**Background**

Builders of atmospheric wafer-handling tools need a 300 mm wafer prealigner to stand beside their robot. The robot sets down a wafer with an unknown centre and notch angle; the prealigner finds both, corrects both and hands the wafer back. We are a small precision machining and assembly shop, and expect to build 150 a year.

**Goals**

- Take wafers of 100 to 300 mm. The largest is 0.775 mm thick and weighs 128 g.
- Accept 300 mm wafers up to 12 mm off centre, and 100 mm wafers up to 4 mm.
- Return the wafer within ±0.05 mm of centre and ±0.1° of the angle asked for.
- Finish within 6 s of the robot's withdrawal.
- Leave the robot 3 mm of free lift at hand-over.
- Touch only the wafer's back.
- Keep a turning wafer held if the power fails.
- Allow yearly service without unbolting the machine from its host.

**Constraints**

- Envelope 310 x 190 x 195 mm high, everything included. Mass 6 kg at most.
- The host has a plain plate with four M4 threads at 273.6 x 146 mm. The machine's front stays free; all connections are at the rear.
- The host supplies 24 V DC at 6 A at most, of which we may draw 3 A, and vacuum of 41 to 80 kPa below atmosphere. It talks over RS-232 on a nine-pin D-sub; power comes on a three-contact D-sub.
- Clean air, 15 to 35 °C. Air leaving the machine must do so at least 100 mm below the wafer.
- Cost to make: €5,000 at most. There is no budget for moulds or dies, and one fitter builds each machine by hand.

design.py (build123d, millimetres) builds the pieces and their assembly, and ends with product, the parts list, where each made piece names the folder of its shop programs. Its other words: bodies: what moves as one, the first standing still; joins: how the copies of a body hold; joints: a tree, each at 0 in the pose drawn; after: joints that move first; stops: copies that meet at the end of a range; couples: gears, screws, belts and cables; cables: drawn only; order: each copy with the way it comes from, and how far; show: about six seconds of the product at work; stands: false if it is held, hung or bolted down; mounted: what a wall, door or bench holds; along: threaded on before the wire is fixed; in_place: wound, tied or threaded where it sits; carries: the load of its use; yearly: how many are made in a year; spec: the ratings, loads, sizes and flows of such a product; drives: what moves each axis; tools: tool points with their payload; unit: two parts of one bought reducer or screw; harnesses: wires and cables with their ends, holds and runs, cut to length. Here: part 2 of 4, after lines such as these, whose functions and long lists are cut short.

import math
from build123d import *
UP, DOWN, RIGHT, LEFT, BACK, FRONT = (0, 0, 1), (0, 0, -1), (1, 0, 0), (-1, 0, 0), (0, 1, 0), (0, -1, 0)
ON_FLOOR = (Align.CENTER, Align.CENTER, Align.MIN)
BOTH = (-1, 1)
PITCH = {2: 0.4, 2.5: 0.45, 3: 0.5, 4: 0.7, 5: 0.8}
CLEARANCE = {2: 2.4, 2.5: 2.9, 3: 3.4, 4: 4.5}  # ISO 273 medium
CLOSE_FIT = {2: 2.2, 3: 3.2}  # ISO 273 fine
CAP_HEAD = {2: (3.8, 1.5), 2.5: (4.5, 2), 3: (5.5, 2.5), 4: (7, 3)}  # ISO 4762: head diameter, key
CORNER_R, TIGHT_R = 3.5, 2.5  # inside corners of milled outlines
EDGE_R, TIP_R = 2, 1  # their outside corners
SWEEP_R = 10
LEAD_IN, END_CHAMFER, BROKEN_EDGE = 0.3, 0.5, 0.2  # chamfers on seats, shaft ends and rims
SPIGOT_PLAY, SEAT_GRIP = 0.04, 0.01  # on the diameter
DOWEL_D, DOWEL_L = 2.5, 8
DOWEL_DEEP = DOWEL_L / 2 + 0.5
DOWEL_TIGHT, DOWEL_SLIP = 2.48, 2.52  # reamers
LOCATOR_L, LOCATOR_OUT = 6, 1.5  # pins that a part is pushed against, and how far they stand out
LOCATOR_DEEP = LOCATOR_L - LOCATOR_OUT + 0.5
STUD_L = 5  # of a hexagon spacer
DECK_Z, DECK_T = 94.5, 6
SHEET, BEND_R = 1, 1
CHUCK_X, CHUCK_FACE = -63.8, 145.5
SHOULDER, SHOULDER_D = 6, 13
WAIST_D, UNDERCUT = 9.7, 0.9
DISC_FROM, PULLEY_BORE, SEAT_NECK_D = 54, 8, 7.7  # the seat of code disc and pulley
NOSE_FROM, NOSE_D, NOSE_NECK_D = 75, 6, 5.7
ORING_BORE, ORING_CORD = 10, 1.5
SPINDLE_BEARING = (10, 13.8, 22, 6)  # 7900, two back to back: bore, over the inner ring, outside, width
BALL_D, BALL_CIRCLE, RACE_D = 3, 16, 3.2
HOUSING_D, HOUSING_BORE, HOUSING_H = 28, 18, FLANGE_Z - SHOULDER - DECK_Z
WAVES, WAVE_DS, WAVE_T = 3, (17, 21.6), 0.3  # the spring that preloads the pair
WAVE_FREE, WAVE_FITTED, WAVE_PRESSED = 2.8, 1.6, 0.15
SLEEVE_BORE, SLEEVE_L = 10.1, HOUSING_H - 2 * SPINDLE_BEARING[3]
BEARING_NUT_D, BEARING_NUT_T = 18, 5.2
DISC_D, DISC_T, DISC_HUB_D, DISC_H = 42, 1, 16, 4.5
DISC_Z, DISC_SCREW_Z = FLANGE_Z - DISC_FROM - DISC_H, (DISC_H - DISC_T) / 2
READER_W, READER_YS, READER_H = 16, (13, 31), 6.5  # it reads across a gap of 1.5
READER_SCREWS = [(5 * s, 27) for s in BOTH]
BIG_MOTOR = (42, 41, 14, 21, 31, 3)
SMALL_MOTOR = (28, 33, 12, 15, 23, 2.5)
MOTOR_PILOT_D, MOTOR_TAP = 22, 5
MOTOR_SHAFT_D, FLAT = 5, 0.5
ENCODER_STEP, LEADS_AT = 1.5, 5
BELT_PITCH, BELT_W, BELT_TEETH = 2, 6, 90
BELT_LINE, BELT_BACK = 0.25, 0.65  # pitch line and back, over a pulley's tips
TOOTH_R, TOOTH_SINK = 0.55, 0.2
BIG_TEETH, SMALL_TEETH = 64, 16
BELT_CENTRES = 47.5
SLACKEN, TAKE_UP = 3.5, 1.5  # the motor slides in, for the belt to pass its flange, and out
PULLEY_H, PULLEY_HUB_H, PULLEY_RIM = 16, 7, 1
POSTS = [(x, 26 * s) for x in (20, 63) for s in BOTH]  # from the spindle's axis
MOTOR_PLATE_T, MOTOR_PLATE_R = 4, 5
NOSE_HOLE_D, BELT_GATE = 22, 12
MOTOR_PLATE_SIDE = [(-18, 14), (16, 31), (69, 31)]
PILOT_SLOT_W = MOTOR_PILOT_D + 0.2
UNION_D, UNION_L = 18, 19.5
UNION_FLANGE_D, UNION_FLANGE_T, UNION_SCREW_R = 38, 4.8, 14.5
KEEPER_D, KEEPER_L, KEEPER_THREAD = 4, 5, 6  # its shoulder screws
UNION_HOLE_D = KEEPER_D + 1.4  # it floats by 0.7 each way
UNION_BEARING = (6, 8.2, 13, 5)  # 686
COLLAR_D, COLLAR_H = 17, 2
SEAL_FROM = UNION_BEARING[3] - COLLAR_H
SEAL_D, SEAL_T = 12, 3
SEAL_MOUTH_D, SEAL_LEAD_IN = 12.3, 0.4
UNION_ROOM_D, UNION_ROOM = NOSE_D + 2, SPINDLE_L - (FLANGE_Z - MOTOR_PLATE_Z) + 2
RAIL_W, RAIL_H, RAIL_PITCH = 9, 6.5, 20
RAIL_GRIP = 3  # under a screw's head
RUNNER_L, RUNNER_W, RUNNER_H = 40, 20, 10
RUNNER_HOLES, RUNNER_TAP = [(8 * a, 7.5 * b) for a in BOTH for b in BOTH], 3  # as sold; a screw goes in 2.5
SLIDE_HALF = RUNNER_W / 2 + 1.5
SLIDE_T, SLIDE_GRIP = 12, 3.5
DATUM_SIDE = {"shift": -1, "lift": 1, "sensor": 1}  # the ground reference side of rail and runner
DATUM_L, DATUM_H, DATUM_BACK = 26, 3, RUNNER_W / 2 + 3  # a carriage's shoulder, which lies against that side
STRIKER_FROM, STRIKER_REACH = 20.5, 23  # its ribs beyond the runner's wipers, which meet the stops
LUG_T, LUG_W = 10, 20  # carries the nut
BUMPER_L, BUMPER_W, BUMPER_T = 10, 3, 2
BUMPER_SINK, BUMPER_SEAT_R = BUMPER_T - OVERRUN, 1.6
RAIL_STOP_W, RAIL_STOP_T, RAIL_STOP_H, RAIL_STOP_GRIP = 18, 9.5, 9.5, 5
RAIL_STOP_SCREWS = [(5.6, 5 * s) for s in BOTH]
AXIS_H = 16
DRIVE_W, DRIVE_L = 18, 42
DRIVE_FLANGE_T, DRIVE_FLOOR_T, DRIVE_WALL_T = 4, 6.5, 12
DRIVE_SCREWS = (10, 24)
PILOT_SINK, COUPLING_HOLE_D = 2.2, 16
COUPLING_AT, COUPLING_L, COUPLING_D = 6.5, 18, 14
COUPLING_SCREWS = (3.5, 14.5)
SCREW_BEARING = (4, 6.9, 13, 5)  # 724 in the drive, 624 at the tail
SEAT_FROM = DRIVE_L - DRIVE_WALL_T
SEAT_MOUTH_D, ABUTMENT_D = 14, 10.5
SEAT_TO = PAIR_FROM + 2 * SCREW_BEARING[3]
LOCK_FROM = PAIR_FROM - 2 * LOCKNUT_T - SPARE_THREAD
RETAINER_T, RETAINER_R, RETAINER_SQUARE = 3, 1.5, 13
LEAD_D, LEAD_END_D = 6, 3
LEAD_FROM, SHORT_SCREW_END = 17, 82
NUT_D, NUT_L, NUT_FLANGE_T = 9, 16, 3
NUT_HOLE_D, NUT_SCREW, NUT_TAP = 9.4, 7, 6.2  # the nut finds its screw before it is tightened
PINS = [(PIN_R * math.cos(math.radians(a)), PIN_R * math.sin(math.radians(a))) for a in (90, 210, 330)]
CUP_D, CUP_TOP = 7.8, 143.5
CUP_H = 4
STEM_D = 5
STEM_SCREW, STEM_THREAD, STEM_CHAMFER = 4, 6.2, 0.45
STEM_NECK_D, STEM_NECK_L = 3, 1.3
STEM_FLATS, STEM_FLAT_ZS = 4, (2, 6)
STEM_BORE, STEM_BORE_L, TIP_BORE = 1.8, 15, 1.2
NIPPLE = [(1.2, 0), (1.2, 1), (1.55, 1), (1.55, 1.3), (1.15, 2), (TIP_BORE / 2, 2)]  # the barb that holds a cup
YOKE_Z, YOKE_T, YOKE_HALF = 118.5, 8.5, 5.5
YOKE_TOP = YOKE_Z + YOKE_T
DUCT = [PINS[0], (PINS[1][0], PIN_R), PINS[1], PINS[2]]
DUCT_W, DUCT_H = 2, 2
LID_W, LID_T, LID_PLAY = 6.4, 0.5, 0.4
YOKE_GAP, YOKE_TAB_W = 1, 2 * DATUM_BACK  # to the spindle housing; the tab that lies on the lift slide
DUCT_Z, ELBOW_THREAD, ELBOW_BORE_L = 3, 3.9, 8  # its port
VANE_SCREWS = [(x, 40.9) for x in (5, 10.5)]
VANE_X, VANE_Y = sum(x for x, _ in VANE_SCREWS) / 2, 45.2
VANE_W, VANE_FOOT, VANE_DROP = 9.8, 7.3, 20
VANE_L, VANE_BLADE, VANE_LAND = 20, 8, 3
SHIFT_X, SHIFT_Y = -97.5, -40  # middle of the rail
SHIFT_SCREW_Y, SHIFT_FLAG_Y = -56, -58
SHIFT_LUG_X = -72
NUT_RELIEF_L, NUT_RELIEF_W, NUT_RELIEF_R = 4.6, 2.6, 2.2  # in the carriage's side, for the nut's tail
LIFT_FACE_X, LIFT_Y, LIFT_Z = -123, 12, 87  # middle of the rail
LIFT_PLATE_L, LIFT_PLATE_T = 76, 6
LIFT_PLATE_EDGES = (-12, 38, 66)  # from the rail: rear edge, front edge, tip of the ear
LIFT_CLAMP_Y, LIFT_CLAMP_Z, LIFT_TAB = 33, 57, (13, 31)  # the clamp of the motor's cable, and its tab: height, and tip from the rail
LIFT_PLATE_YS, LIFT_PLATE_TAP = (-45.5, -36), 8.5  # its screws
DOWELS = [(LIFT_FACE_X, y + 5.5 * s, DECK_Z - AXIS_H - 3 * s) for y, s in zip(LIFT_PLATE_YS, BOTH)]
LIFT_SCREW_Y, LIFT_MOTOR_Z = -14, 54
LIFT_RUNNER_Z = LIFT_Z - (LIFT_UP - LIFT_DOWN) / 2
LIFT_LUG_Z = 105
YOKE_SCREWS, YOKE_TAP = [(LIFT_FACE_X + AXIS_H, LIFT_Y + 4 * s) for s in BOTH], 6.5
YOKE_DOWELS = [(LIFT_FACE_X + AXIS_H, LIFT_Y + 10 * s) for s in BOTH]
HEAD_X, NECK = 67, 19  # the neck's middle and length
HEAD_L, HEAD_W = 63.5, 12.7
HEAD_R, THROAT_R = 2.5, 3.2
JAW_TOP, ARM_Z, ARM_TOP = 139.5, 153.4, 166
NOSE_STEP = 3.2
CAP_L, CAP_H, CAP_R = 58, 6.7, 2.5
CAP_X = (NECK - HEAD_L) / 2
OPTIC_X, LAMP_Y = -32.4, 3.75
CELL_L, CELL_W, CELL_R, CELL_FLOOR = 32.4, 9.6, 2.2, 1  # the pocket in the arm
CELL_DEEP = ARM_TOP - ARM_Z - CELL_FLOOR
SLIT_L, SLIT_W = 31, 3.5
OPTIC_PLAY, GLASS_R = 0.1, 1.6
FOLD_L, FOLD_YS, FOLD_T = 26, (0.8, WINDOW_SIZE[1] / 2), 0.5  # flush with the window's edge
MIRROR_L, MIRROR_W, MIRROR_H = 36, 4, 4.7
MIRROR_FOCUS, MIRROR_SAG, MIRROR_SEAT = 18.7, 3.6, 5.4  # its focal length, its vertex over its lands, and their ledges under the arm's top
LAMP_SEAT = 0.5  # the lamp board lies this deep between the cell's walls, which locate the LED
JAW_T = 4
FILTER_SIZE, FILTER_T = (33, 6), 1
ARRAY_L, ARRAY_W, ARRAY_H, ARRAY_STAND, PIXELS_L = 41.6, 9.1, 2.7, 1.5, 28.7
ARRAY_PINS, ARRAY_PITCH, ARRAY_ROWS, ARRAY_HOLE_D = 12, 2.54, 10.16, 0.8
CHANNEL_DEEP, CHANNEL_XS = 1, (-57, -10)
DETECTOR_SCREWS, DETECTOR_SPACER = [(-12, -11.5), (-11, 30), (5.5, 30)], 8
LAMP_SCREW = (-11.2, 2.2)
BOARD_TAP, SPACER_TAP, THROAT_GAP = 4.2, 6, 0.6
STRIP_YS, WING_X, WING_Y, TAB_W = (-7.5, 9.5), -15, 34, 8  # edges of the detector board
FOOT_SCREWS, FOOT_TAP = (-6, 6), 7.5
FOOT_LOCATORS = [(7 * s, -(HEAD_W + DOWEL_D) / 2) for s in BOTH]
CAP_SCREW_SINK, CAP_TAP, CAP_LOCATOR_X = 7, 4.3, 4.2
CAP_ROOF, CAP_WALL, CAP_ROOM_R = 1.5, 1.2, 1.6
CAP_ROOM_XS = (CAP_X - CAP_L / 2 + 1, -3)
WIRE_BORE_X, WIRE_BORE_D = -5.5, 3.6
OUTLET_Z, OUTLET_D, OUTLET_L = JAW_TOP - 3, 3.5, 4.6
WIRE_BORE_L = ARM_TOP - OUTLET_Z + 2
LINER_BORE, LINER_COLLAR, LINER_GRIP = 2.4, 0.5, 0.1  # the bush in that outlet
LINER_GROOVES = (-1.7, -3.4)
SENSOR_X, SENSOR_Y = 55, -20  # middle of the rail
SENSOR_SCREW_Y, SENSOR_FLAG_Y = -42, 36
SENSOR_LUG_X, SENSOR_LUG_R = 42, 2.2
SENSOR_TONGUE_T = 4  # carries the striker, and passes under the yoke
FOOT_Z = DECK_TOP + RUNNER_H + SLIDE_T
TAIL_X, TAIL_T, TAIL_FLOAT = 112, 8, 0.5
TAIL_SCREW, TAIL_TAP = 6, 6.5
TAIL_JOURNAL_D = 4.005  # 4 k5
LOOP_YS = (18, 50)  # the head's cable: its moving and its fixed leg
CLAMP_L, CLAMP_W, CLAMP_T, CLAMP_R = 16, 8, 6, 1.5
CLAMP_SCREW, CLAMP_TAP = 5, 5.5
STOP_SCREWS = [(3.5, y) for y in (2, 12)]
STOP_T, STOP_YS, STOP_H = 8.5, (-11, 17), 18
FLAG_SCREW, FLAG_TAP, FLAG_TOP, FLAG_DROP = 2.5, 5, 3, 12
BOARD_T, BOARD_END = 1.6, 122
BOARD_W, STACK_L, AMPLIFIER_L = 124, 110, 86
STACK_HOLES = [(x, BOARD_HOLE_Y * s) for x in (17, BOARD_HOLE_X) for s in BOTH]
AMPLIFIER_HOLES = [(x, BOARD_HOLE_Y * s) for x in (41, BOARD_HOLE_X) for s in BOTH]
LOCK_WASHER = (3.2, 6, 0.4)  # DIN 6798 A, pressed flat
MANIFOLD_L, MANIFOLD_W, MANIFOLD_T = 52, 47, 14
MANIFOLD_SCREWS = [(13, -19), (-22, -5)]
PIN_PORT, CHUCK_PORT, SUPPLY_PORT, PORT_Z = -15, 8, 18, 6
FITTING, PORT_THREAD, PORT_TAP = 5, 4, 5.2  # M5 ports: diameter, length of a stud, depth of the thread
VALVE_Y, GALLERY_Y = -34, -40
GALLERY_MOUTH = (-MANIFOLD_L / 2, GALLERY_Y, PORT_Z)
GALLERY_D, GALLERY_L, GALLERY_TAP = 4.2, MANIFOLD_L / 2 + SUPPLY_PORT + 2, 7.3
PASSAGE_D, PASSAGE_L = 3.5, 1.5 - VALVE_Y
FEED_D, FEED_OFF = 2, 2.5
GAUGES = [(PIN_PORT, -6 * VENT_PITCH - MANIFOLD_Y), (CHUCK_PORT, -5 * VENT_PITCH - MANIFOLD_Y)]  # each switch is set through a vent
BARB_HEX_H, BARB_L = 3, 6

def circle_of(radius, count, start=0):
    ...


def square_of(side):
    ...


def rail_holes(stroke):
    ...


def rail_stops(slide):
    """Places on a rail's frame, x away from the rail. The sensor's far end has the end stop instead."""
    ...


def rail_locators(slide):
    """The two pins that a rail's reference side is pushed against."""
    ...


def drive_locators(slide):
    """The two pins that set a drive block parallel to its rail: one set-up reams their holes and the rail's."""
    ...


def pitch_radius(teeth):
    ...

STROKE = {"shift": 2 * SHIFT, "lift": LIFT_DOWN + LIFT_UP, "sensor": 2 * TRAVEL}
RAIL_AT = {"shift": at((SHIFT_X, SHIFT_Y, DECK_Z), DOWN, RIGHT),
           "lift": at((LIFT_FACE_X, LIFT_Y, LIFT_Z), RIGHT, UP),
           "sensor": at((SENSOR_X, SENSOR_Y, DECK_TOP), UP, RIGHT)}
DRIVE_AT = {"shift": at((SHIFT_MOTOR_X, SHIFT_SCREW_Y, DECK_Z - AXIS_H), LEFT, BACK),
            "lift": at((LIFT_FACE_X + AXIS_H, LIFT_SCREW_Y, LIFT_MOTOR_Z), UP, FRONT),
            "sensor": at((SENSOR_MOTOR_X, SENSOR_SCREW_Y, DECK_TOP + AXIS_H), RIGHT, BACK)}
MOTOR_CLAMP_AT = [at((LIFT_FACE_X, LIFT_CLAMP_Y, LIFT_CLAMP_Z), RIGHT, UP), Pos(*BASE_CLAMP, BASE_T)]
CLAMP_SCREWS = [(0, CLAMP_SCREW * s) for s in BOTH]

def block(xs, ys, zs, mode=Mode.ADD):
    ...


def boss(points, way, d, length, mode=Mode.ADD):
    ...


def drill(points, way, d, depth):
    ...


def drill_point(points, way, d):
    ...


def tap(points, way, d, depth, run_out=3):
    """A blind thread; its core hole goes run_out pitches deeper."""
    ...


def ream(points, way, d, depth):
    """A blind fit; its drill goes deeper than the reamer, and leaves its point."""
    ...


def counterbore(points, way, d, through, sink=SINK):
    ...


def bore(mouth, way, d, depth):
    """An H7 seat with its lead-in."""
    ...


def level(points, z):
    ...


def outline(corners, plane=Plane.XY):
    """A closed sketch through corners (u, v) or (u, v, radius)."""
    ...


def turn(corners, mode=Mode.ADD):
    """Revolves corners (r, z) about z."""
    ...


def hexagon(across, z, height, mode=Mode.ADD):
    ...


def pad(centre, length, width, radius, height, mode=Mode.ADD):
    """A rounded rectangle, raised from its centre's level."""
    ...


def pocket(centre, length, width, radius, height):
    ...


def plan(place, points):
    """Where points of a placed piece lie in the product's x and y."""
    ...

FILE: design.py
def make_bearing_sleeve():
    """Lies between the inner rings. The locknut clamps them solid on its ground ends, and leaves the preload to the wave spring."""
    with BuildPart() as part:
        Cylinder(SHOULDER_D / 2, SLEEVE_L, align=ON_FLOOR)
        Hole(SLEEVE_BORE / 2)
    return part.part


def make_motor_plate():
    """Origin on the spindle's axis. The motor slides in slots; with the union off, the belt goes round the spindle's nose and out by the gate."""
    with BuildPart() as part:
        half = [(x, y, MOTOR_PLATE_R) for x, y in MOTOR_PLATE_SIDE]
        extrude(outline(half + [(x, -y, r) for x, y, r in reversed(half)]), MOTOR_PLATE_T)
        with BuildSketch(), Locations((BELT_CENTRES + (TAKE_UP - SLACKEN) / 2, 0)):
            SlotCenterToCenter(SLACKEN + TAKE_UP, PILOT_SLOT_W)
            with Locations(*square_of(BIG_MOTOR[4])):
                SlotCenterToCenter(SLACKEN + TAKE_UP, CLEARANCE[3])
        extrude(amount=MOTOR_PLATE_T, mode=Mode.SUBTRACT)
        drill([(0, 0, 0)], UP, NOSE_HOLE_D, MOTOR_PLATE_T)
        block((half[0][0], 0), (-BELT_GATE / 2, BELT_GATE / 2), (0, MOTOR_PLATE_T), Mode.SUBTRACT)
        fillet(part.edges(Select.LAST).filter_by(Axis.Z), TIP_R)
        drill(level(circle_of(UNION_SCREW_R, 3), 0), UP, 3, MOTOR_PLATE_T)
        drill(level(POSTS, 0), UP, CLEARANCE[4], MOTOR_PLATE_T)
    return part.part


def make_union_body():
    """Rides on the spindle's nose by its own bearing, with two lip seals; shoulder screws keep it on and from turning, and don't clamp it. M5 port below."""
    seat, collar, seal_floor = (UNION_BEARING[2] - SEAT_GRIP) / 2, COLLAR_D / 2, -SEAL_FROM - 2 * SEAL_T
    with BuildPart() as part:
        turn([(seat, COLLAR_H - LEAD_IN), (seat + LEAD_IN, COLLAR_H), (collar - LEAD_IN, COLLAR_H), (collar, COLLAR_H - LEAD_IN), (collar, 0),
              (UNION_FLANGE_D / 2, 0), (UNION_FLANGE_D / 2, -UNION_FLANGE_T), (UNION_D / 2, -UNION_FLANGE_T), (UNION_D / 2, -UNION_L),
              (FITTING / 2, -UNION_L), (FITTING / 2, -UNION_ROOM), (UNION_ROOM_D / 2, -UNION_ROOM), (UNION_ROOM_D / 2, seal_floor), (SEAL_D / 2, seal_floor),
              (SEAL_D / 2, -SEAL_FROM - SEAL_LEAD_IN), (SEAL_MOUTH_D / 2, -SEAL_FROM), (seat, -SEAL_FROM)])
        drill(level(circle_of(UNION_SCREW_R, 3), 0), DOWN, UNION_HOLE_D, UNION_FLANGE_T)
    return part.part


# Screw drives

def make_drive_block():
    """Motor flange, room for the coupling, and the seat of the screw's two fixed bearings, which is bored in line through the motor's pilot."""
    frame, half, seat = SMALL_MOTOR[0] / 2, DRIVE_W / 2, SCREW_BEARING[2] / 2
    with BuildPart() as part:
        block((-frame, frame), (-AXIS_H, frame), (0, DRIVE_FLANGE_T))
        block((-half, half), (-AXIS_H, DRIVE_FLOOR_T - AXIS_H), (0, DRIVE_L))
        block((-half, half), (-AXIS_H, half), (DRIVE_L - DRIVE_WALL_T, DRIVE_L))
        bore((0, 0, 0), UP, MOTOR_PILOT_D, PILOT_SINK)
        drill([(0, 0, 0)], UP, COUPLING_HOLE_D, DRIVE_FLANGE_T)
        turn([(0, SEAT_FROM), (SEAT_MOUTH_D / 2, SEAT_FROM), (seat, SEAT_FROM + LEAD_IN), (seat, SEAT_TO), (0, SEAT_TO)], Mode.SUBTRACT)
        drill([(0, 0, DRIVE_L)], DOWN, ABUTMENT_D, DRIVE_WALL_T)
        drill(level(square_of(SMALL_MOTOR[4]), 0), UP, CLEARANCE[2.5], DRIVE_FLANGE_T)
        drill(level(square_of(RETAINER_SQUARE), DRIVE_L), DOWN, CLEARANCE[2], DRIVE_WALL_T)
        drill([(0, -AXIS_H, z) for z in DRIVE_SCREWS], BACK, 3, DRIVE_FLOOR_T)
    return part.part


def make_bearing_retainer():
    with BuildPart() as part:
        pad((0, 0, 0), DRIVE_W, DRIVE_W, RETAINER_R, RETAINER_T)
        Hole(ABUTMENT_D / 2)
        drill(level(square_of(RETAINER_SQUARE), 0), UP, 2, RETAINER_T)
    return part.part


def make_tail_block():
    """Seat of the floating bearing at the far end of the sensor's screw."""
    with BuildPart() as part:
        block((0, TAIL_T), (-LUG_W / 2, LUG_W / 2), (0, AXIS_H + DRIVE_W / 2))
        bore((0, 0, AXIS_H), RIGHT, SCREW_BEARING[2], SCREW_BEARING[3] + TAIL_FLOAT)
        drill([(0, 0, AXIS_H)], RIGHT, ABUTMENT_D, TAIL_T)
        tap([(TAIL_T / 2, TAIL_SCREW * s, 0) for s in BOTH], UP, 3, TAIL_TAP)
    return part.part


def make_end_stop():
    """Meets the sensor's carriage as its bumper gives, before the head can touch the end of the cover's slot."""
    with BuildPart() as part:
        block((0, STOP_T), STOP_YS, (0, STOP_H))
        block((0, BUMPER_SINK), (STOP_YS[0], STOP_YS[0] + BUMPER_W), (0, STOP_H), Mode.SUBTRACT)
        counterbore(level(STOP_SCREWS, STOP_H), DOWN, 2.5, STOP_H)
    return part.part


def bumper_seat():
    """Open toward the rail."""
    with BuildSketch(Plane.XY.offset(RAIL_STOP_H)) as sketch, Locations((BUMPER_SINK, 0)):
        RectangleRounded(2 * BUMPER_T, BUMPER_L + 2 * BUMPER_SEAT_R, BUMPER_SEAT_R, align=(Align.MAX, Align.CENTER))
    return sketch.sketch


def make_rail_stop():
    """Stands across a rail's end. The carriage's striker meets the bumper in its face."""
    half = RAIL_STOP_W / 2
    with BuildPart() as part:
        block((0, RAIL_STOP_T), (-half, half), (0, RAIL_STOP_H))
        extrude(bumper_seat(), -BUMPER_W, mode=Mode.SUBTRACT)
        counterbore(level(RAIL_STOP_SCREWS, RAIL_STOP_H), DOWN, 2.5, RAIL_STOP_H, RAIL_STOP_H - RAIL_STOP_GRIP)
    return part.part


def make_bumper():
    """Bonded to its stop by its back, and loaded square on its face."""
    with BuildPart() as part:
        Box(BUMPER_L, BUMPER_W, BUMPER_T, align=ON_FLOOR)
    return part.part


# Slides. Each has its origin on the middle of its rail's runner, x along the travel and z away from the rail.

def runner_seat(slide, ends=BOTH):
    """The shoulder is held against the runner's reference side while the screws are tightened. The strikers keep the stops off the runner's caps."""
    side = DATUM_SIDE[slide]
    block((-DATUM_L / 2, DATUM_L / 2), (RUNNER_W / 2 * side, DATUM_BACK * side), (-DATUM_H, 0))
    for end in ends:
        block((STRIKER_FROM * end, STRIKER_REACH * end), (-RAIL_STOP_W / 2, RAIL_STOP_W / 2), (-DATUM_H, 0))
    counterbore(level(RUNNER_HOLES, SLIDE_T), DOWN, 3, SLIDE_T, SLIDE_T - SLIDE_GRIP)


def nut_seat(x, y, way):
    drill([(x, y, AXIS_H - RUNNER_H)], way, NUT_HOLE_D, LUG_T)
    tap([(x, y + NUT_SCREW * s, AXIS_H - RUNNER_H) for s in BOTH], way, 2.5, NUT_TAP)


def flag_seat(x, y):
    tap([(x + FLAG_SCREW * s, y, AXIS_H - RUNNER_H) for s in BOTH], FRONT, 2, FLAG_TAP)


def make_shift_carriage():
    end, lug, half = LIFT_FACE_X - SHIFT_X, SHIFT_LUG_X - SHIFT_X, SLIDE_HALF
    screw, flag = SHIFT_Y - SHIFT_SCREW_Y, SHIFT_Y - SHIFT_FLAG_Y
    relief_x, relief_y = lug - LUG_T - NUT_RELIEF_L, half - NUT_RELIEF_W
    with BuildPart() as part:
        extrude(outline([(end, -DATUM_BACK), (lug, -DATUM_BACK), (lug, screw + LUG_W / 2), (lug - LUG_T, screw + LUG_W / 2), (lug - LUG_T, relief_y, NUT_RELIEF_R),
                         (relief_x, relief_y, NUT_RELIEF_R), (relief_x, half), (end + LUG_T, half, CORNER_R), (end + LUG_T, flag), (end, flag)]), SLIDE_T)
        runner_seat("shift")
        nut_seat(lug, screw, LEFT)
        flag_seat(end + LUG_T / 2, flag)
        tap([(end, SHIFT_Y - y, SLIDE_T / 2) for y in LIFT_PLATE_YS], RIGHT, 3, LIFT_PLATE_TAP)
        ream([(end, SHIFT_Y - y, DECK_Z - RUNNER_H - z) for _, y, z in DOWELS], RIGHT, DOWEL_TIGHT, DOWEL_DEEP)
    return part.part


def make_lift_plate():
    """Hangs on the shift carriage's end. Origin under the middle of its rail; x is up, y toward the front."""
    reach, screw, ear_top = LIFT_PLATE_L / 2, LIFT_Y - LIFT_SCREW_Y, DECK_Z - RUNNER_H - LIFT_Z
    back, edge, ear = LIFT_PLATE_EDGES
    tab_top, tab_tip, onto = LIFT_TAB[0] - reach, -LIFT_TAB[1], RAIL_AT["lift"].inverse()
    with BuildPart() as part:
        extrude(outline([(-reach, tab_tip, EDGE_R), (tab_top, tab_tip, EDGE_R), (tab_top, back, CORNER_R), (reach, back, EDGE_R), (reach, edge, SWEEP_R),
                         (ear_top, edge, TIGHT_R), (ear_top, ear, EDGE_R), (ear_top - SLIDE_T, ear, EDGE_R), (-reach, edge, EDGE_R)]), -LIFT_PLATE_T)
        drill([(x, 0, 0) for x in rail_holes(STROKE["lift"])], DOWN, 3, LIFT_PLATE_T)
        drill(level(rail_locators("lift") + plan(onto * DRIVE_AT["lift"], drive_locators("lift")), 0), DOWN, DOWEL_TIGHT, LIFT_PLATE_T)
        for place in rail_stops("lift"):
            drill(level(plan(place, RAIL_STOP_SCREWS), 0), DOWN, 2.5, LIFT_PLATE_T)
        drill(level(plan(onto * MOTOR_CLAMP_AT[0], CLAMP_SCREWS), 0), DOWN, 2, LIFT_PLATE_T)
        counterbore([(LIFT_MOTOR_Z + z - LIFT_Z, screw, -LIFT_PLATE_T) for z in DRIVE_SCREWS], UP, 3, LIFT_PLATE_T)
        counterbore([(ear_top - SLIDE_T / 2, LIFT_Y - y, -LIFT_PLATE_T) for y in LIFT_PLATE_YS], UP, 3, LIFT_PLATE_T)
        drill([(z - LIFT_Z, LIFT_Y - y, 0) for _, y, z in DOWELS], DOWN, DOWEL_SLIP, LIFT_PLATE_T)
    return part.part


def make_lift_slide():
    """Its upper end is the yoke's seat, square to runner face and shoulder: that sets the plane of the pins."""
    top, lug, screw, half = YOKE_Z - LIFT_RUNNER_Z, LIFT_LUG_Z - LIFT_RUNNER_Z, LIFT_Y - LIFT_SCREW_Y, DATUM_BACK
    with BuildPart() as part:
        extrude(outline([(-STRIKER_REACH, -half), (top, -half), (top, half), (lug + LUG_T, half, TIGHT_R), (lug + LUG_T, screw + LUG_W / 2),
                         (lug, screw + LUG_W / 2), (lug, half, CORNER_R), (-STRIKER_REACH, half)]), SLIDE_T)
        runner_seat("lift")
        nut_seat(lug + LUG_T, screw, LEFT)
        tap([(top, LIFT_Y - y, SLIDE_T / 2) for _, y in YOKE_SCREWS], LEFT, 3, YOKE_TAP)
        ream([(top, LIFT_Y - y, SLIDE_T / 2) for _, y in YOKE_DOWELS], LEFT, DOWEL_TIGHT, DOWEL_DEEP)
    return part.part


def make_sensor_carriage():
    lug, screw, flag, half = SENSOR_LUG_X - SENSOR_X, SENSOR_SCREW_Y - SENSOR_Y, SENSOR_FLAG_Y - SENSOR_Y, SLIDE_HALF
    end, tongue = HEAD_X + NECK / 2 - SENSOR_X, RAIL_STOP_W / 2
    with BuildPart() as part:
        extrude(outline([(lug, screw - LUG_W / 2), (lug + LUG_T, screw - LUG_W / 2), (lug + LUG_T, -half, SENSOR_LUG_R), (end, -half), (end, flag),
                         (lug, flag), (lug, tongue, SENSOR_LUG_R), (-STRIKER_REACH, tongue), (-STRIKER_REACH, -tongue), (lug, -tongue, SENSOR_LUG_R)]), SLIDE_T)
        block((-STRIKER_REACH, lug), (screw, flag), (SENSOR_TONGUE_T, SLIDE_T), Mode.SUBTRACT)
        runner_seat("sensor", ends=[-1])
        nut_seat(lug, screw, RIGHT)
        flag_seat(lug + LUG_T / 2, flag)
        counterbore([(HEAD_X + x - SENSOR_X, -SENSOR_Y, 0) for x in FOOT_SCREWS], UP, 3, SLIDE_T, SLIDE_T - SLIDE_GRIP)
        drill([(HEAD_X - SENSOR_X, -SENSOR_Y, 0)], UP, CLEARANCE[3], SLIDE_T)  # a key's way to the cap's screw, which stays captive
        ream([(HEAD_X + x - SENSOR_X, y - SENSOR_Y, SLIDE_T) for x, y in FOOT_LOCATORS], DOWN, DOWEL_TIGHT, LOCATOR_DEEP)
        tap([(lug + LUG_T / 2, LOOP_YS[0] + CLAMP_SCREW * s - SENSOR_Y, SLIDE_T) for s in BOTH], DOWN, 2, CLAMP_TAP)
        tap([(HEAD_X + x - SENSOR_X, y - SENSOR_Y, SLIDE_T) for x, y in DETECTOR_SCREWS], DOWN, 3, SPACER_TAP)
    return part.part


def make_flag(length=LUG_T):
    with BuildPart() as part:
        pad(((LUG_T - length) / 2, (FLAG_TOP - FLAG_DROP) / 2, 0), length, FLAG_DROP + FLAG_TOP, TIP_R, SHEET)
        drill([(FLAG_SCREW * s, 0, 0) for s in BOTH], UP, CLEARANCE[2], SHEET)
    return part.part


def make_cable_clamp(groove):
    width, height = groove
    with BuildPart() as part:
        pad((0, 0, 0), CLAMP_W, CLAMP_L, CLAMP_R, CLAMP_T)
        block((-CLAMP_W, CLAMP_W), (-width / 2, width / 2), (0, height), Mode.SUBTRACT)
        drill(level(CLAMP_SCREWS, 0), UP, CLEARANCE[2], CLAMP_T)
    return part.part


# Pins

def duct_outline(width):
    """A band that runs from the rear pin round by the left one to the right one."""
    (rear, back), (left, front), (right, _) = PINS
    half, r = width / 2, width / 2 - 0.5
    return outline([(rear + half, back + half, r), (left - half, back + half, r), (left - half, front - half, r), (right + half, front - half, r),
                    (right + half, front + half, r), (left + half, front + half, TIP_R), (left + half, back - half, TIP_R), (rear + half, back - half, r)])


def make_yoke():
    """Carries the pins round the spindle, open toward the sensor; a duct in its underside leads the vacuum to them."""
    (_, back), (left, front), (right, _) = PINS
    half, inner, tip = YOKE_HALF, -HOUSING_D / 2 - YOKE_GAP, VANE_SCREWS[1][0] + VANE_LAND
    screws = [(x - CHUCK_X, y) for x, y in YOKE_SCREWS]
    tab, low, high = screws[0][0] - SLIDE_T / 2, LIFT_Y - YOKE_TAB_W / 2, LIFT_Y + YOKE_TAB_W / 2
    with BuildPart() as part:
        extrude(outline([(left - half, front - half, EDGE_R), (right + half, front - half, EDGE_R), (right + half, inner, TIP_R), (left + half, inner, CORNER_R),
                         (left + half, back - half, SWEEP_R), (tip, back - half, EDGE_R), (tip, back + half, TIP_R), (left - half, back + half, EDGE_R),
                         (left - half, high, CORNER_R), (tab, high, EDGE_R), (tab, low, EDGE_R), (left - half, low, CORNER_R)]), YOKE_T)
        extrude(duct_outline(LID_W), LID_T, mode=Mode.SUBTRACT)
        with BuildSketch():
            for start, end in zip(DUCT, DUCT[1:]):
                SlotCenterPoint((Vector(start) + Vector(end)) / 2, end, DUCT_W)
        extrude(amount=DUCT_H, mode=Mode.SUBTRACT)
        tap([(left, back + half, DUCT_Z)], FRONT, 3, ELBOW_THREAD, run_out=(ELBOW_BORE_L - ELBOW_THREAD) / PITCH[3])
        drill_point([(left, back + half - ELBOW_BORE_L, DUCT_Z)], FRONT, 3 - PITCH[3])
        drill(level(PINS, 0), UP, STEM_SCREW, YOKE_T)
        counterbore(level(screws, YOKE_T), DOWN, 3, YOKE_T)
        drill([(x - CHUCK_X, y, 0) for x, y in YOKE_DOWELS], UP, DOWEL_SLIP, YOKE_T)
        drill(level(VANE_SCREWS, 0), UP, 2, YOKE_T)
    return part.part

def make_duct_lid():
    """Bonded into the yoke's recess with epoxy; the vacuum draws it onto its seat."""
    with BuildPart() as part:
        extrude(duct_outline(LID_W - LID_PLAY), LID_T)
    return part.part


def make_pin():
    """Screwed down to its shoulder, with a sealant that locks the thread and makes it tight."""
    top, r, screw, neck = CUP_TOP - CUP_H - YOKE_TOP, STEM_D / 2, STEM_SCREW / 2, STEM_NECK_D / 2
    with BuildPart() as part:
        turn([(TIP_BORE / 2, -STEM_THREAD), (screw - STEM_CHAMFER, -STEM_THREAD), (screw, STEM_CHAMFER - STEM_THREAD), (screw, -STEM_NECK_L),
              (neck, -STEM_NECK_L), (neck, 0), (r, 0), (r, top), *[(across, top + z) for across, z in NIPPLE]])
        drill([(0, 0, -STEM_THREAD)], UP, STEM_BORE, STEM_BORE_L)
        drill_point([(0, 0, STEM_BORE_L - STEM_THREAD)], UP, STEM_BORE)
        for s in BOTH:  # spanner flats
            block((-r, r), (STEM_FLATS / 2 * s, r * s), STEM_FLAT_ZS, Mode.SUBTRACT)
    return part.part


def make_lift_vane():
    """Stands in its switch wherever the pins are shifted, as long as they are down."""
    start, out = -VANE_FOOT, SHEET
    with BuildPart() as part:
        section = [(start, 0), (0, 0, BEND_R), (0, -VANE_DROP), (out, -VANE_DROP), (out, SHEET, BEND_R + SHEET), (start, SHEET)]
        extrude(outline(section, Plane.YZ), VANE_W / 2, both=True)
        block((-VANE_L / 2, VANE_L / 2), (0, SHEET), (-VANE_DROP, VANE_BLADE - VANE_DROP))
        drill([(x - VANE_X, y - VANE_Y, 0) for x, y in VANE_SCREWS], UP, CLOSE_FIT[2], SHEET)
    return part.part


# Sensor head; origins over the middle of the neck

def frame_seats():
    """Outline and depth of the seats that run into the lamp cell, or out at the nose."""
    top, half = ARM_TOP - FOOT_Z, (MIRROR_L + OPTIC_PLAY) / 2
    sizes = {"lamp board": (OPTIC_X - CELL_L / 2, WIRE_BORE_X, CELL_W, CELL_R, top, -LAMP_SEAT),
             "mirror": (OPTIC_X - half, OPTIC_X + half, MIRROR_W + OPTIC_PLAY, GLASS_R, top, -MIRROR_SEAT),
             "array": (*CHANNEL_XS, ARRAY_W + OPTIC_PLAY, GLASS_R, JAW_TOP - JAW_T - FOOT_Z, CHANNEL_DEEP)}
    return {name: (outline([(a, -w / 2, r), (b, -w / 2, r), (b, w / 2, r), (a, w / 2, r)], Plane.XY.offset(z)), depth)
            for name, (a, b, w, r, z, depth) in sizes.items()}


def make_sensor_frame():
    """A C: the light in its upper arm, the array under its lower jaw, which runs in the cover's slot."""
    back, nose = NECK / 2, NECK / 2 - HEAD_L
    jaw, arm, top = JAW_TOP - FOOT_Z, ARM_Z - FOOT_Z, ARM_TOP - FOOT_Z
    with BuildPart() as part:
        extrude(outline([(-back, 0), (back, 0), (back, top, HEAD_R), (nose, top, HEAD_R), (nose, arm, HEAD_R), (-back, arm, THROAT_R),
                         (-back, jaw, THROAT_R), (nose, jaw), (nose, jaw - JAW_T), (-back, jaw - JAW_T)], Plane.XZ), HEAD_W / 2, both=True)
        block((nose, nose + NOSE_STEP), (-HEAD_W / 2, NOSE_STEP - HEAD_W / 2), (0, top), Mode.SUBTRACT)
        pocket((OPTIC_X, 0, top), CELL_L, CELL_W, CELL_R, -CELL_DEEP)
        for sketch, depth in frame_seats().values():
            extrude(sketch, depth, mode=Mode.SUBTRACT)
        pocket((OPTIC_X, 0, jaw - JAW_T), *[size + OPTIC_PLAY for size in FILTER_SIZE], GLASS_R, JAW_T - CELL_FLOOR)
        with BuildSketch(Plane.XY.offset(jaw - JAW_T)), Locations((OPTIC_X, 0)):
            SlotOverall(SLIT_L, SLIT_W)
        extrude(amount=top, mode=Mode.SUBTRACT)
        tap([(*LAMP_SCREW, top - LAMP_SEAT)], DOWN, 2, BOARD_TAP)
        tap([(x, 0, 0) for x in FOOT_SCREWS], UP, 3, FOOT_TAP)
        counterbore([(0, 0, 0)], UP, 3, top, CAP_SCREW_SINK)
        ream([(CAP_LOCATOR_X, 0, top)], DOWN, DOWEL_TIGHT, LOCATOR_DEEP)
        drill([(WIRE_BORE_X, 0, top)], DOWN, WIRE_BORE_D, WIRE_BORE_L)  # the lamp's wires come out under the cover
        ream([(WIRE_BORE_X, HEAD_W / 2, OUTLET_Z - FOOT_Z)], FRONT, OUTLET_D, OUTLET_L + LINER_COLLAR)
    return part.part


def make_wire_bush():
    """Lines the reamed hole by which the lamp's wires leave the frame, and grips it by three rings."""
    inner, outer, collar = LINER_BORE / 2, (OUTLET_D + LINER_GRIP) / 2, OUTLET_D / 2 + LINER_COLLAR
    with BuildPart() as part:
        turn([(inner, -OUTLET_L), (outer - BROKEN_EDGE, -OUTLET_L), (outer, 2 * BROKEN_EDGE - OUTLET_L), (outer, 0),
              (collar, 0), (collar, LINER_COLLAR), (inner, LINER_COLLAR)])
        for z in LINER_GROOVES:
            turn([(outer - LINER_GRIP, z), (collar, z), (collar, z + UNDERCUT), (outer - LINER_GRIP, z + UNDERCUT)], Mode.SUBTRACT)
    return part.part


def make_sensor_cap():
    start, end = CAP_ROOM_XS
    with BuildPart() as part:
        pad((CAP_X, 0, 0), CAP_L, HEAD_W, CAP_R, CAP_H)
        pocket(((start + end) / 2, 0, 0), end - start, HEAD_W - 2 * CAP_WALL, CAP_ROOM_R, CAP_H - CAP_ROOF)
        tap([(0, 0, 0)], UP, 3, CAP_TAP, run_out=2)
        ream([(CAP_LOCATOR_X, 0, 0)], UP, DOWEL_SLIP, LOCATOR_OUT + 1)
    return part.part


# Vacuum

def make_manifold():
    """The gallery brings the supply to each valve's ring groove; its stud leads on past a switch to the outlet."""
    outlets = (PIN_PORT, CHUCK_PORT)
    with BuildPart() as part:
        block((-MANIFOLD_L / 2, MANIFOLD_L / 2), (-MANIFOLD_W, 0), (0, MANIFOLD_T))
        tap([(x, 0, PORT_Z) for x in (*outlets, SUPPLY_PORT)], FRONT, FITTING, PORT_TAP, run_out=2)
        drill([(x, 0, PORT_Z) for x in outlets], FRONT, PASSAGE_D, PASSAGE_L)
        drill([(SUPPLY_PORT, 0, PORT_Z)], FRONT, PASSAGE_D, -GALLERY_Y)
        drill([GALLERY_MOUTH], RIGHT, GALLERY_D, GALLERY_L)
        tap([GALLERY_MOUTH], RIGHT, FITTING, GALLERY_TAP, run_out=2)  # shut by a set screw with sealant
        tap(level(GAUGES + [(x, VALVE_Y) for x in outlets], MANIFOLD_T), DOWN, FITTING, PORT_TAP)
        drill([(x + FEED_OFF, GALLERY_Y, MANIFOLD_T) for x in outlets], DOWN, FEED_D, MANIFOLD_T - PORT_Z)
        counterbore(level(MANIFOLD_SCREWS, MANIFOLD_T), DOWN, 3, MANIFOLD_T)
    return part.part


# Boards, bare

def board(corners, holes, d):
    with BuildPart() as part:
        extrude(outline([(x, y, TIP_R) for x, y in corners]), BOARD_T)
        drill(level(holes, 0), UP, d, BOARD_T)
    return part.part


def card(length, holes):
    """Origin at the middle of the edge that faces the vents."""
    corners = [(-length, -BOARD_W / 2), (0, -BOARD_W / 2), (0, BOARD_W / 2), (-length, BOARD_W / 2)]
    return board(corners, [(x - BOARD_END, y) for x, y in holes], CLOSE_FIT[3])


def make_processor_board():
    return card(STACK_L, STACK_HOLES)


def make_interface_board():
    return card(STACK_L, STACK_HOLES)


def make_motion_board():
    return card(STACK_L, STACK_HOLES)


def make_amplifier_board():
    return card(AMPLIFIER_L, AMPLIFIER_HOLES)


def make_detector_board():
    """A strip under the jaw, a wing beside the neck for the buffer and the cable's socket, and a tab for the third spacer."""
    nose, throat, side = NECK / 2 - HEAD_L, -NECK / 2 - THROAT_GAP, HEAD_W / 2 + THROAT_GAP
    (front, rear), (x, y), half = STRIP_YS, DETECTOR_SCREWS[0], TAB_W / 2
    blank = board([(nose, front), (x - half, front), (x - half, y - half), (x + half, y - half), (x + half, -side), (throat, -side), (throat, side),
                   (NECK / 2, side), (NECK / 2, WING_Y), (WING_X, WING_Y), (WING_X, rear), (nose, rear)], DETECTOR_SCREWS, CLEARANCE[3])
    with BuildPart() as part:
        add(blank)
        with Locations((OPTIC_X, 0)), GridLocations(ARRAY_PITCH, ARRAY_ROWS, ARRAY_PINS, 2):
            Hole(ARRAY_HOLE_D / 2)
    return part.part


def make_lamp_board():
    """Shuts the cell. It lies with its LED down, so its y runs against the product's."""
    start, end = OPTIC_X - (CELL_L - OPTIC_PLAY) / 2, WIRE_BORE_X - WIRE_BORE_D / 2
    with BuildPart() as part:
        pad(((start + end) / 2, 0, 0), end - start, CELL_W - OPTIC_PLAY, CELL_R, BOARD_T)
        drill([(LAMP_SCREW[0], -LAMP_SCREW[1], 0)], UP, CLEARANCE[2], BOARD_T)
    return part.part


# Bought parts

def make_cap_screw(d, length):
    head, key = CAP_HEAD[d]
    with BuildPart() as part:
        turn([(0, -length), (0.38 * d, -length), (d / 2, 0.12 * d - length), (d / 2, 0), (head / 2, 0), (head / 2, 0.9 * d), (head / 2 - 0.08 * d, d), (0, d)])
        hexagon(key, d, -0.55 * d, Mode.SUBTRACT)
    return part.part


def make_button_screw(length):
    with BuildPart() as part:
        with BuildSketch(Plane.XZ):
            with BuildLine():
                Polyline((1.2, 1.65), (0, 1.65), (0, -length), (1.15, -length), (1.5, 0.35 - length), (1.5, 0), (2.85, 0), (2.85, 0.25))
                RadiusArc((2.85, 0.25), (1.2, 1.65), -3)
            make_face()
        revolve(axis=Axis.Z)
        hexagon(2, 1.65, -1, Mode.SUBTRACT)
    return part.part


def make_shoulder_screw():
    with BuildPart() as part:
        boss([(0, 0, 0)], UP, 7, 3)
        chamfer(part.edges().sort_by(Axis.Z)[-1], LEAD_IN)
        boss([(0, 0, 0)], DOWN, KEEPER_D, KEEPER_L)
        boss([(0, 0, -KEEPER_L)], DOWN, 3, KEEPER_THREAD)
        hexagon(2, 3, -2, Mode.SUBTRACT)
    return part.part


def make_set_screw(d, length):
    with BuildPart() as part:
        turn([(0, -length), (0.38 * d, -length), (d / 2, 0.12 * d - length), (d / 2, 0), (0, 0)])
        hexagon(d / 2, 0, -1.5, Mode.SUBTRACT)
    return part.part


def make_dowel(length):
    with BuildPart() as part:
        Cylinder(DOWEL_D / 2, length, align=ON_FLOOR)
        chamfer(part.edges().filter_by(GeomType.CIRCLE), BROKEN_EDGE)
    return part.part


def make_nut(d, across, height):
    edge = across * 0.06
    with BuildPart() as part:
        hexagon(across, 0, height)
        turn([(d / 2, 0), (across * 0.49, 0), (across * 0.6, edge), (across * 0.6, height - edge), (across * 0.49, height), (d / 2, height)], Mode.INTERSECT)
    return part.part


def make_bearing_nut():
    """Its faced side bears on the spacer; four slots take a hook spanner."""
    inner, outer = SPINDLE_BEARING[0] / 2, BEARING_NUT_D / 2
    with BuildPart() as part:
        turn([(inner, 0), (6.75, 0), (outer, 1.3), (outer, BEARING_NUT_T), (inner, BEARING_NUT_T)])
        with PolarLocations(outer, 4, 45):
            Box(3.6, 3, BEARING_NUT_T, align=ON_FLOOR, mode=Mode.SUBTRACT)
    return part.part


def make_lock_washer():
    with BuildPart() as part:
        Cylinder(LOCK_WASHER[1] / 2, LOCK_WASHER[2], align=ON_FLOOR)
        Hole(LOCK_WASHER[0] / 2)
        with PolarLocations(LOCK_WASHER[1] / 2, 9):
            Box(1.4, 0.3, 1, mode=Mode.SUBTRACT)
    return part.part


def make_ring(bore, outside, width):
    with BuildPart() as part:
        Cylinder(outside / 2, width, align=ON_FLOOR)
        Hole(bore / 2)
    return part.part


def make_inner_ring(bearing):
    return make_ring(bearing[0], bearing[1], bearing[3])


def make_outer_ring(bearing):
    return make_ring(bearing[1] + 0.5, bearing[2], bearing[3])


def make_spindle_bearing_inner():
    ring = make_inner_ring(SPINDLE_BEARING)
    with BuildPart() as part:
        add(ring)
        with Locations((0, 0, SPINDLE_BEARING[3] / 2)):
            Torus(BALL_CIRCLE / 2, BALL_D / 2)
    return part.part


def make_spindle_bearing_outer():
    ring = make_outer_ring(SPINDLE_BEARING)
    with BuildPart() as part:
        add(ring)
        with Locations((0, 0, SPINDLE_BEARING[3] / 2)):
            Torus(BALL_CIRCLE / 2, RACE_D / 2, mode=Mode.SUBTRACT)
    return part.part


def make_wave_spring():
    swing, stations = (WAVE_FITTED - WAVE_T) / 2 + WAVE_PRESSED, 8 * WAVES
    with BuildPart() as part:
        with BuildLine(mode=Mode.PRIVATE) as rims:
            for d in WAVE_DS:
                Spline([(x, y, swing * math.cos(WAVES * math.atan2(y, x)) - WAVE_T / 2) for x, y in circle_of(d / 2, stations)], periodic=True)
        extrude(Face.make_surface_from_curves(*rims.edges()), WAVE_T, dir=UP)
    return part.part


def make_o_ring():
    with BuildPart() as part:
        Torus((ORING_BORE + ORING_CORD) / 2, ORING_CORD / 2)
    return part.part


def make_lip_seal():
    """As fitted: its thin lip is stretched over the spindle's nose."""
    lip, rim = NOSE_D / 2, SEAL_D / 2 + 0.045
    with BuildPart() as part:
        turn([(lip + 0.5, 0), (rim, 0), (rim, SEAL_T), (rim - 1, SEAL_T), (rim - 1, 1), (lip + 1.1, 1), (lip + 0.6, SEAL_T - 0.3), (lip, SEAL_T - 0.3), (lip, SEAL_T - 1)])
    return part.part


def make_spacer(d, across, length, deep):
    """Hexagon spacer with a stud below z = 0 and a tapped hole in its top."""
    with BuildPart() as part:
        hexagon(across, 0, length)
        boss([(0, 0, 0)], DOWN, d, STUD_L)
        drill([(0, 0, length)], DOWN, d, deep)
    return part.part


def rail_section(play):
    half = RAIL_W / 2 + play
    side = [(half, 0), (half, 3.6 + play), (half - 0.8, 4.2 + play), (half - 0.8, 4.8 - play), (half, 5.4 - play), (half, RAIL_H + play)]
    return outline(side + [(-y, z) for y, z in reversed(side)], Plane.YZ)


def make_rail(stroke):
    with BuildPart() as part:
        extrude(rail_section(0), (RUNNER_L + stroke) / 2, both=True)
        counterbore([(x, 0, RAIL_H) for x in rail_holes(stroke)], DOWN, 3, RAIL_H, RAIL_H - RAIL_GRIP)
    return part.part


def make_runner():
    with BuildPart() as part:
        block((-15, 15), (-RUNNER_W / 2, RUNNER_W / 2), (2, RUNNER_H))
        block((-RUNNER_L / 2, RUNNER_L / 2), (0.3 - RUNNER_W / 2, RUNNER_W / 2 - 0.3), (2, RUNNER_H - 0.4))  # ball returns and wipers
        extrude(rail_section(0.02), RUNNER_L, both=True, mode=Mode.SUBTRACT)
        drill(level(RUNNER_HOLES, RUNNER_H), DOWN, 3, RUNNER_TAP)
    return part.part


def make_motor_case(motor):
    frame, length, encoder, _, square, thread = motor
    with BuildPart() as part:
        with BuildSketch() as sketch:
            Rectangle(frame, frame)
            chamfer(sketch.vertices(), frame / 14)
        extrude(amount=-length)
        with Locations((0, 0, -length / 2)), PolarLocations(0.72 * frame, 4, 45):  # the stator's corners, between the end bells
            Box(0.2 * frame, frame, 0.55 * length, mode=Mode.SUBTRACT)
        boss([(0, 0, -length)], DOWN, frame - 2 * ENCODER_STEP, encoder)
        chamfer(part.faces().sort_by(Axis.Z)[0].edges(), 1)
        boss([(0, 0, 0)], UP, MOTOR_PILOT_D - 0.04, 2)
        drill([(0, 0, 2)], DOWN, MOTOR_SHAFT_D + 0.06, length)
        drill(level(square_of(square), 0), DOWN, thread, MOTOR_TAP)
    return part.part


def make_motor_shaft(motor):
    length, shaft, r = motor[1], motor[3], MOTOR_SHAFT_D / 2
    with BuildPart() as part:
        boss([(0, 0, shaft)], DOWN, MOTOR_SHAFT_D, shaft + length - 2.1)
        block((-r, r), (r - FLAT, r), (4, shaft), Mode.SUBTRACT)
    return part.part


def make_coupling():
    with BuildPart() as part:
        Cylinder(COUPLING_D / 2, COUPLING_L, align=ON_FLOOR)
        for z in (7, 8.75, 10.5):
            turn([(4, z), (COUPLING_D, z), (COUPLING_D, z + 0.5), (4, z + 0.5)], Mode.SUBTRACT)
        drill([(0, 0, 0)], UP, MOTOR_SHAFT_D, COUPLING_L / 2)
        drill([(0, 0, 0)], UP, LEAD_END_D, COUPLING_L)
        drill([(0, COUPLING_D / 2, z) for z in COUPLING_SCREWS], FRONT, 3, COUPLING_D / 2 - 0.8)
    return part.part


def make_lead_screw(end, tail=0):
    """Origin at the motor's face. Machined ends: a flat for the coupling, a thread for the locknut, journals."""
    r = LEAD_END_D / 2
    with BuildPart() as part:
        boss([(0, 0, LEAD_FROM)], UP, LEAD_END_D, LOCK_FROM - LEAD_FROM)
        boss([(0, 0, LOCK_FROM)], UP, SCREW_BEARING[0], SEAT_TO - LOCK_FROM)
        boss([(0, 0, SEAT_TO)], UP, LEAD_D, end - SEAT_TO)
        if tail:
            boss([(0, 0, end)], UP, TAIL_JOURNAL_D, tail)
        block((-r, r), (r - FLAT, r), (LEAD_FROM, COUPLING_AT + COUPLING_L), Mode.SUBTRACT)
    return part.part


def make_lead_nut():
    with BuildPart() as part:
        with BuildSketch():
            Circle(NUT_SCREW + 2.5)
            Rectangle(LUG_W, NUT_D + 0.5, mode=Mode.INTERSECT)
        extrude(amount=NUT_FLANGE_T)
        Cylinder(NUT_D / 2, NUT_L, align=ON_FLOOR)
        Hole(LEAD_D / 2 + 0.03)
        drill([(NUT_SCREW * s, 0, 0) for s in BOTH], UP, CLEARANCE[2.5], NUT_FLANGE_T)
    return part.part


def make_pulley(teeth, bore, hub):
    tip = pitch_radius(teeth) - BELT_LINE
    with BuildPart() as part:
        with BuildSketch(Plane.XY.offset(PULLEY_HUB_H)):
            Circle(tip)
            with PolarLocations(tip - TOOTH_SINK, teeth):
                Circle(TOOTH_R, mode=Mode.SUBTRACT)
        extrude(amount=PULLEY_H - PULLEY_HUB_H)
        boss([(0, 0, PULLEY_HUB_H), (0, 0, PULLEY_H - PULLEY_RIM)], UP, round(2 * tip + 3.5), PULLEY_RIM)
        Cylinder(hub / 2, PULLEY_HUB_H, align=ON_FLOOR)
        Hole(bore / 2)
        drill([(0, 0, PULLEY_HUB_H / 2)], BACK, 3, hub)
    return part.part


def make_code_disc():
    with BuildPart() as part:
        Cylinder(DISC_HUB_D / 2, DISC_H, align=ON_FLOOR)
        boss([(0, 0, DISC_H)], DOWN, DISC_D, DISC_T)
        Hole(PULLEY_BORE / 2)
        drill([(0, 0, DISC_SCREW_Z)], BACK, 2, DISC_HUB_D)
    return part.part


def make_read_head():
    """Origin on the spindle's axis, at the deck's underside. Its window lies over the disc's track."""
    with BuildPart() as part:
        pad((0, sum(READER_YS) / 2, 0), READER_W, READER_YS[1] - READER_YS[0], TIP_R, -READER_H)
        pocket((0, DISC_D / 2 - 3, -READER_H), 5, 4, 0.5, 0.3)
        drill(level(READER_SCREWS, 0), DOWN, CLOSE_FIT[2], READER_H)
    return part.part


def belt_loop(over):
    big, small = (pitch_radius(teeth) - BELT_LINE + over for teeth in (BIG_TEETH, SMALL_TEETH))
    cos = (big - small) / BELT_CENTRES
    sin = math.sqrt(1 - cos ** 2)
    with BuildSketch() as sketch:
        with BuildLine():
            first = ThreePointArc((big * cos, big * sin), (-big, 0), (big * cos, -big * sin))
            second = ThreePointArc((BELT_CENTRES + small * cos, -small * sin), (BELT_CENTRES + small, 0), (BELT_CENTRES + small * cos, small * sin))
            Line(first @ 1, second @ 0)
            Line(second @ 1, first @ 0)
        make_face()
    return sketch.sketch


def make_belt():
    line = belt_loop(BELT_LINE).wire()
    first = line.param_at_point((-pitch_radius(BIG_TEETH), 0, 0))
    stations = [(first + k / BELT_TEETH) % 1 for k in range(BELT_TEETH)]
    with BuildPart() as part:
        with BuildSketch():
            add(belt_loop(BELT_BACK))
            add(belt_loop(0), mode=Mode.SUBTRACT)
            with Locations(*[line @ t + Vector(UP).cross(line % t) * (BELT_LINE + TOOTH_SINK) for t in stations]):
                Circle(TOOTH_R - 0.05)
        extrude(amount=BELT_W)
    return part.part


def make_suction_cup():
    r = CUP_D / 2
    with BuildPart() as part:
        turn([(2.4, 0), (2.4, CUP_H - 1.7), (r, CUP_H - 0.3), (r, CUP_H), (r - 0.5, CUP_H), (TIP_BORE / 2, CUP_H - 1.4), *reversed(NIPPLE)])
    return part.part


def make_glass(length, width, radius, thickness):
    with BuildPart() as part:
        pad((0, 0, 0), length, width, radius, thickness)
    return part.part


def make_fold_mirror():
    with BuildPart() as part:
        block((-FOLD_L / 2, FOLD_L / 2), FOLD_YS, (0, FOLD_T))
    return part.part


def make_concave_mirror():
    """A strip cut beside the axis of a parabolic mirror, face down; that axis runs through the LED."""
    rim = (LAMP_Y + 2 * MIRROR_FOCUS, MIRROR_SAG - MIRROR_FOCUS)
    with BuildPart() as part:
        pad((0, 0, 0), MIRROR_L, MIRROR_W, GLASS_R, MIRROR_H)
        with BuildSketch(Plane.YZ):
            with BuildLine():
                Bezier((LAMP_Y, MIRROR_SAG), (LAMP_Y + MIRROR_FOCUS, MIRROR_SAG), rim)  # the parabola, from its vertex to the level of its focus
                Polyline(rim, (LAMP_Y, rim[1]), (LAMP_Y, MIRROR_SAG))
            make_face()
        revolve(axis=Axis((0, LAMP_Y, 0), UP), mode=Mode.SUBTRACT)
    return part.part


def make_line_array():
    """Stands on the shoulders of its pins; z = 0 is the board's top."""
    top = ARRAY_STAND + ARRAY_H
    with BuildPart() as part:
        pad((0, 0, ARRAY_STAND), ARRAY_L, ARRAY_W, 0.5, ARRAY_H)
        block((-PIXELS_L / 2, PIXELS_L / 2), (-0.5, 0.5), (top - 0.2, top), Mode.SUBTRACT)
        with GridLocations(ARRAY_PITCH, 0, ARRAY_PINS, 1):
            block((-0.5, 0.5), (-ARRAY_ROWS / 2, ARRAY_ROWS / 2), (ARRAY_STAND + 0.75, ARRAY_STAND + 1))
        with GridLocations(ARRAY_PITCH, ARRAY_ROWS, ARRAY_PINS, 2):
            Box(1, 0.25, ARRAY_STAND + 1, align=ON_FLOOR)
            Box(0.5, 0.25, 5)
    return part.part


def barb_outline(z):
    """Nipple for hose 4 x 2.5, from z upward."""
    return [(0, z), (1.25, z), (1.25, z + BARB_L - 2.5), (1.55, z + BARB_L - 2.5), (1.15, z + BARB_L), (0, z + BARB_L)]
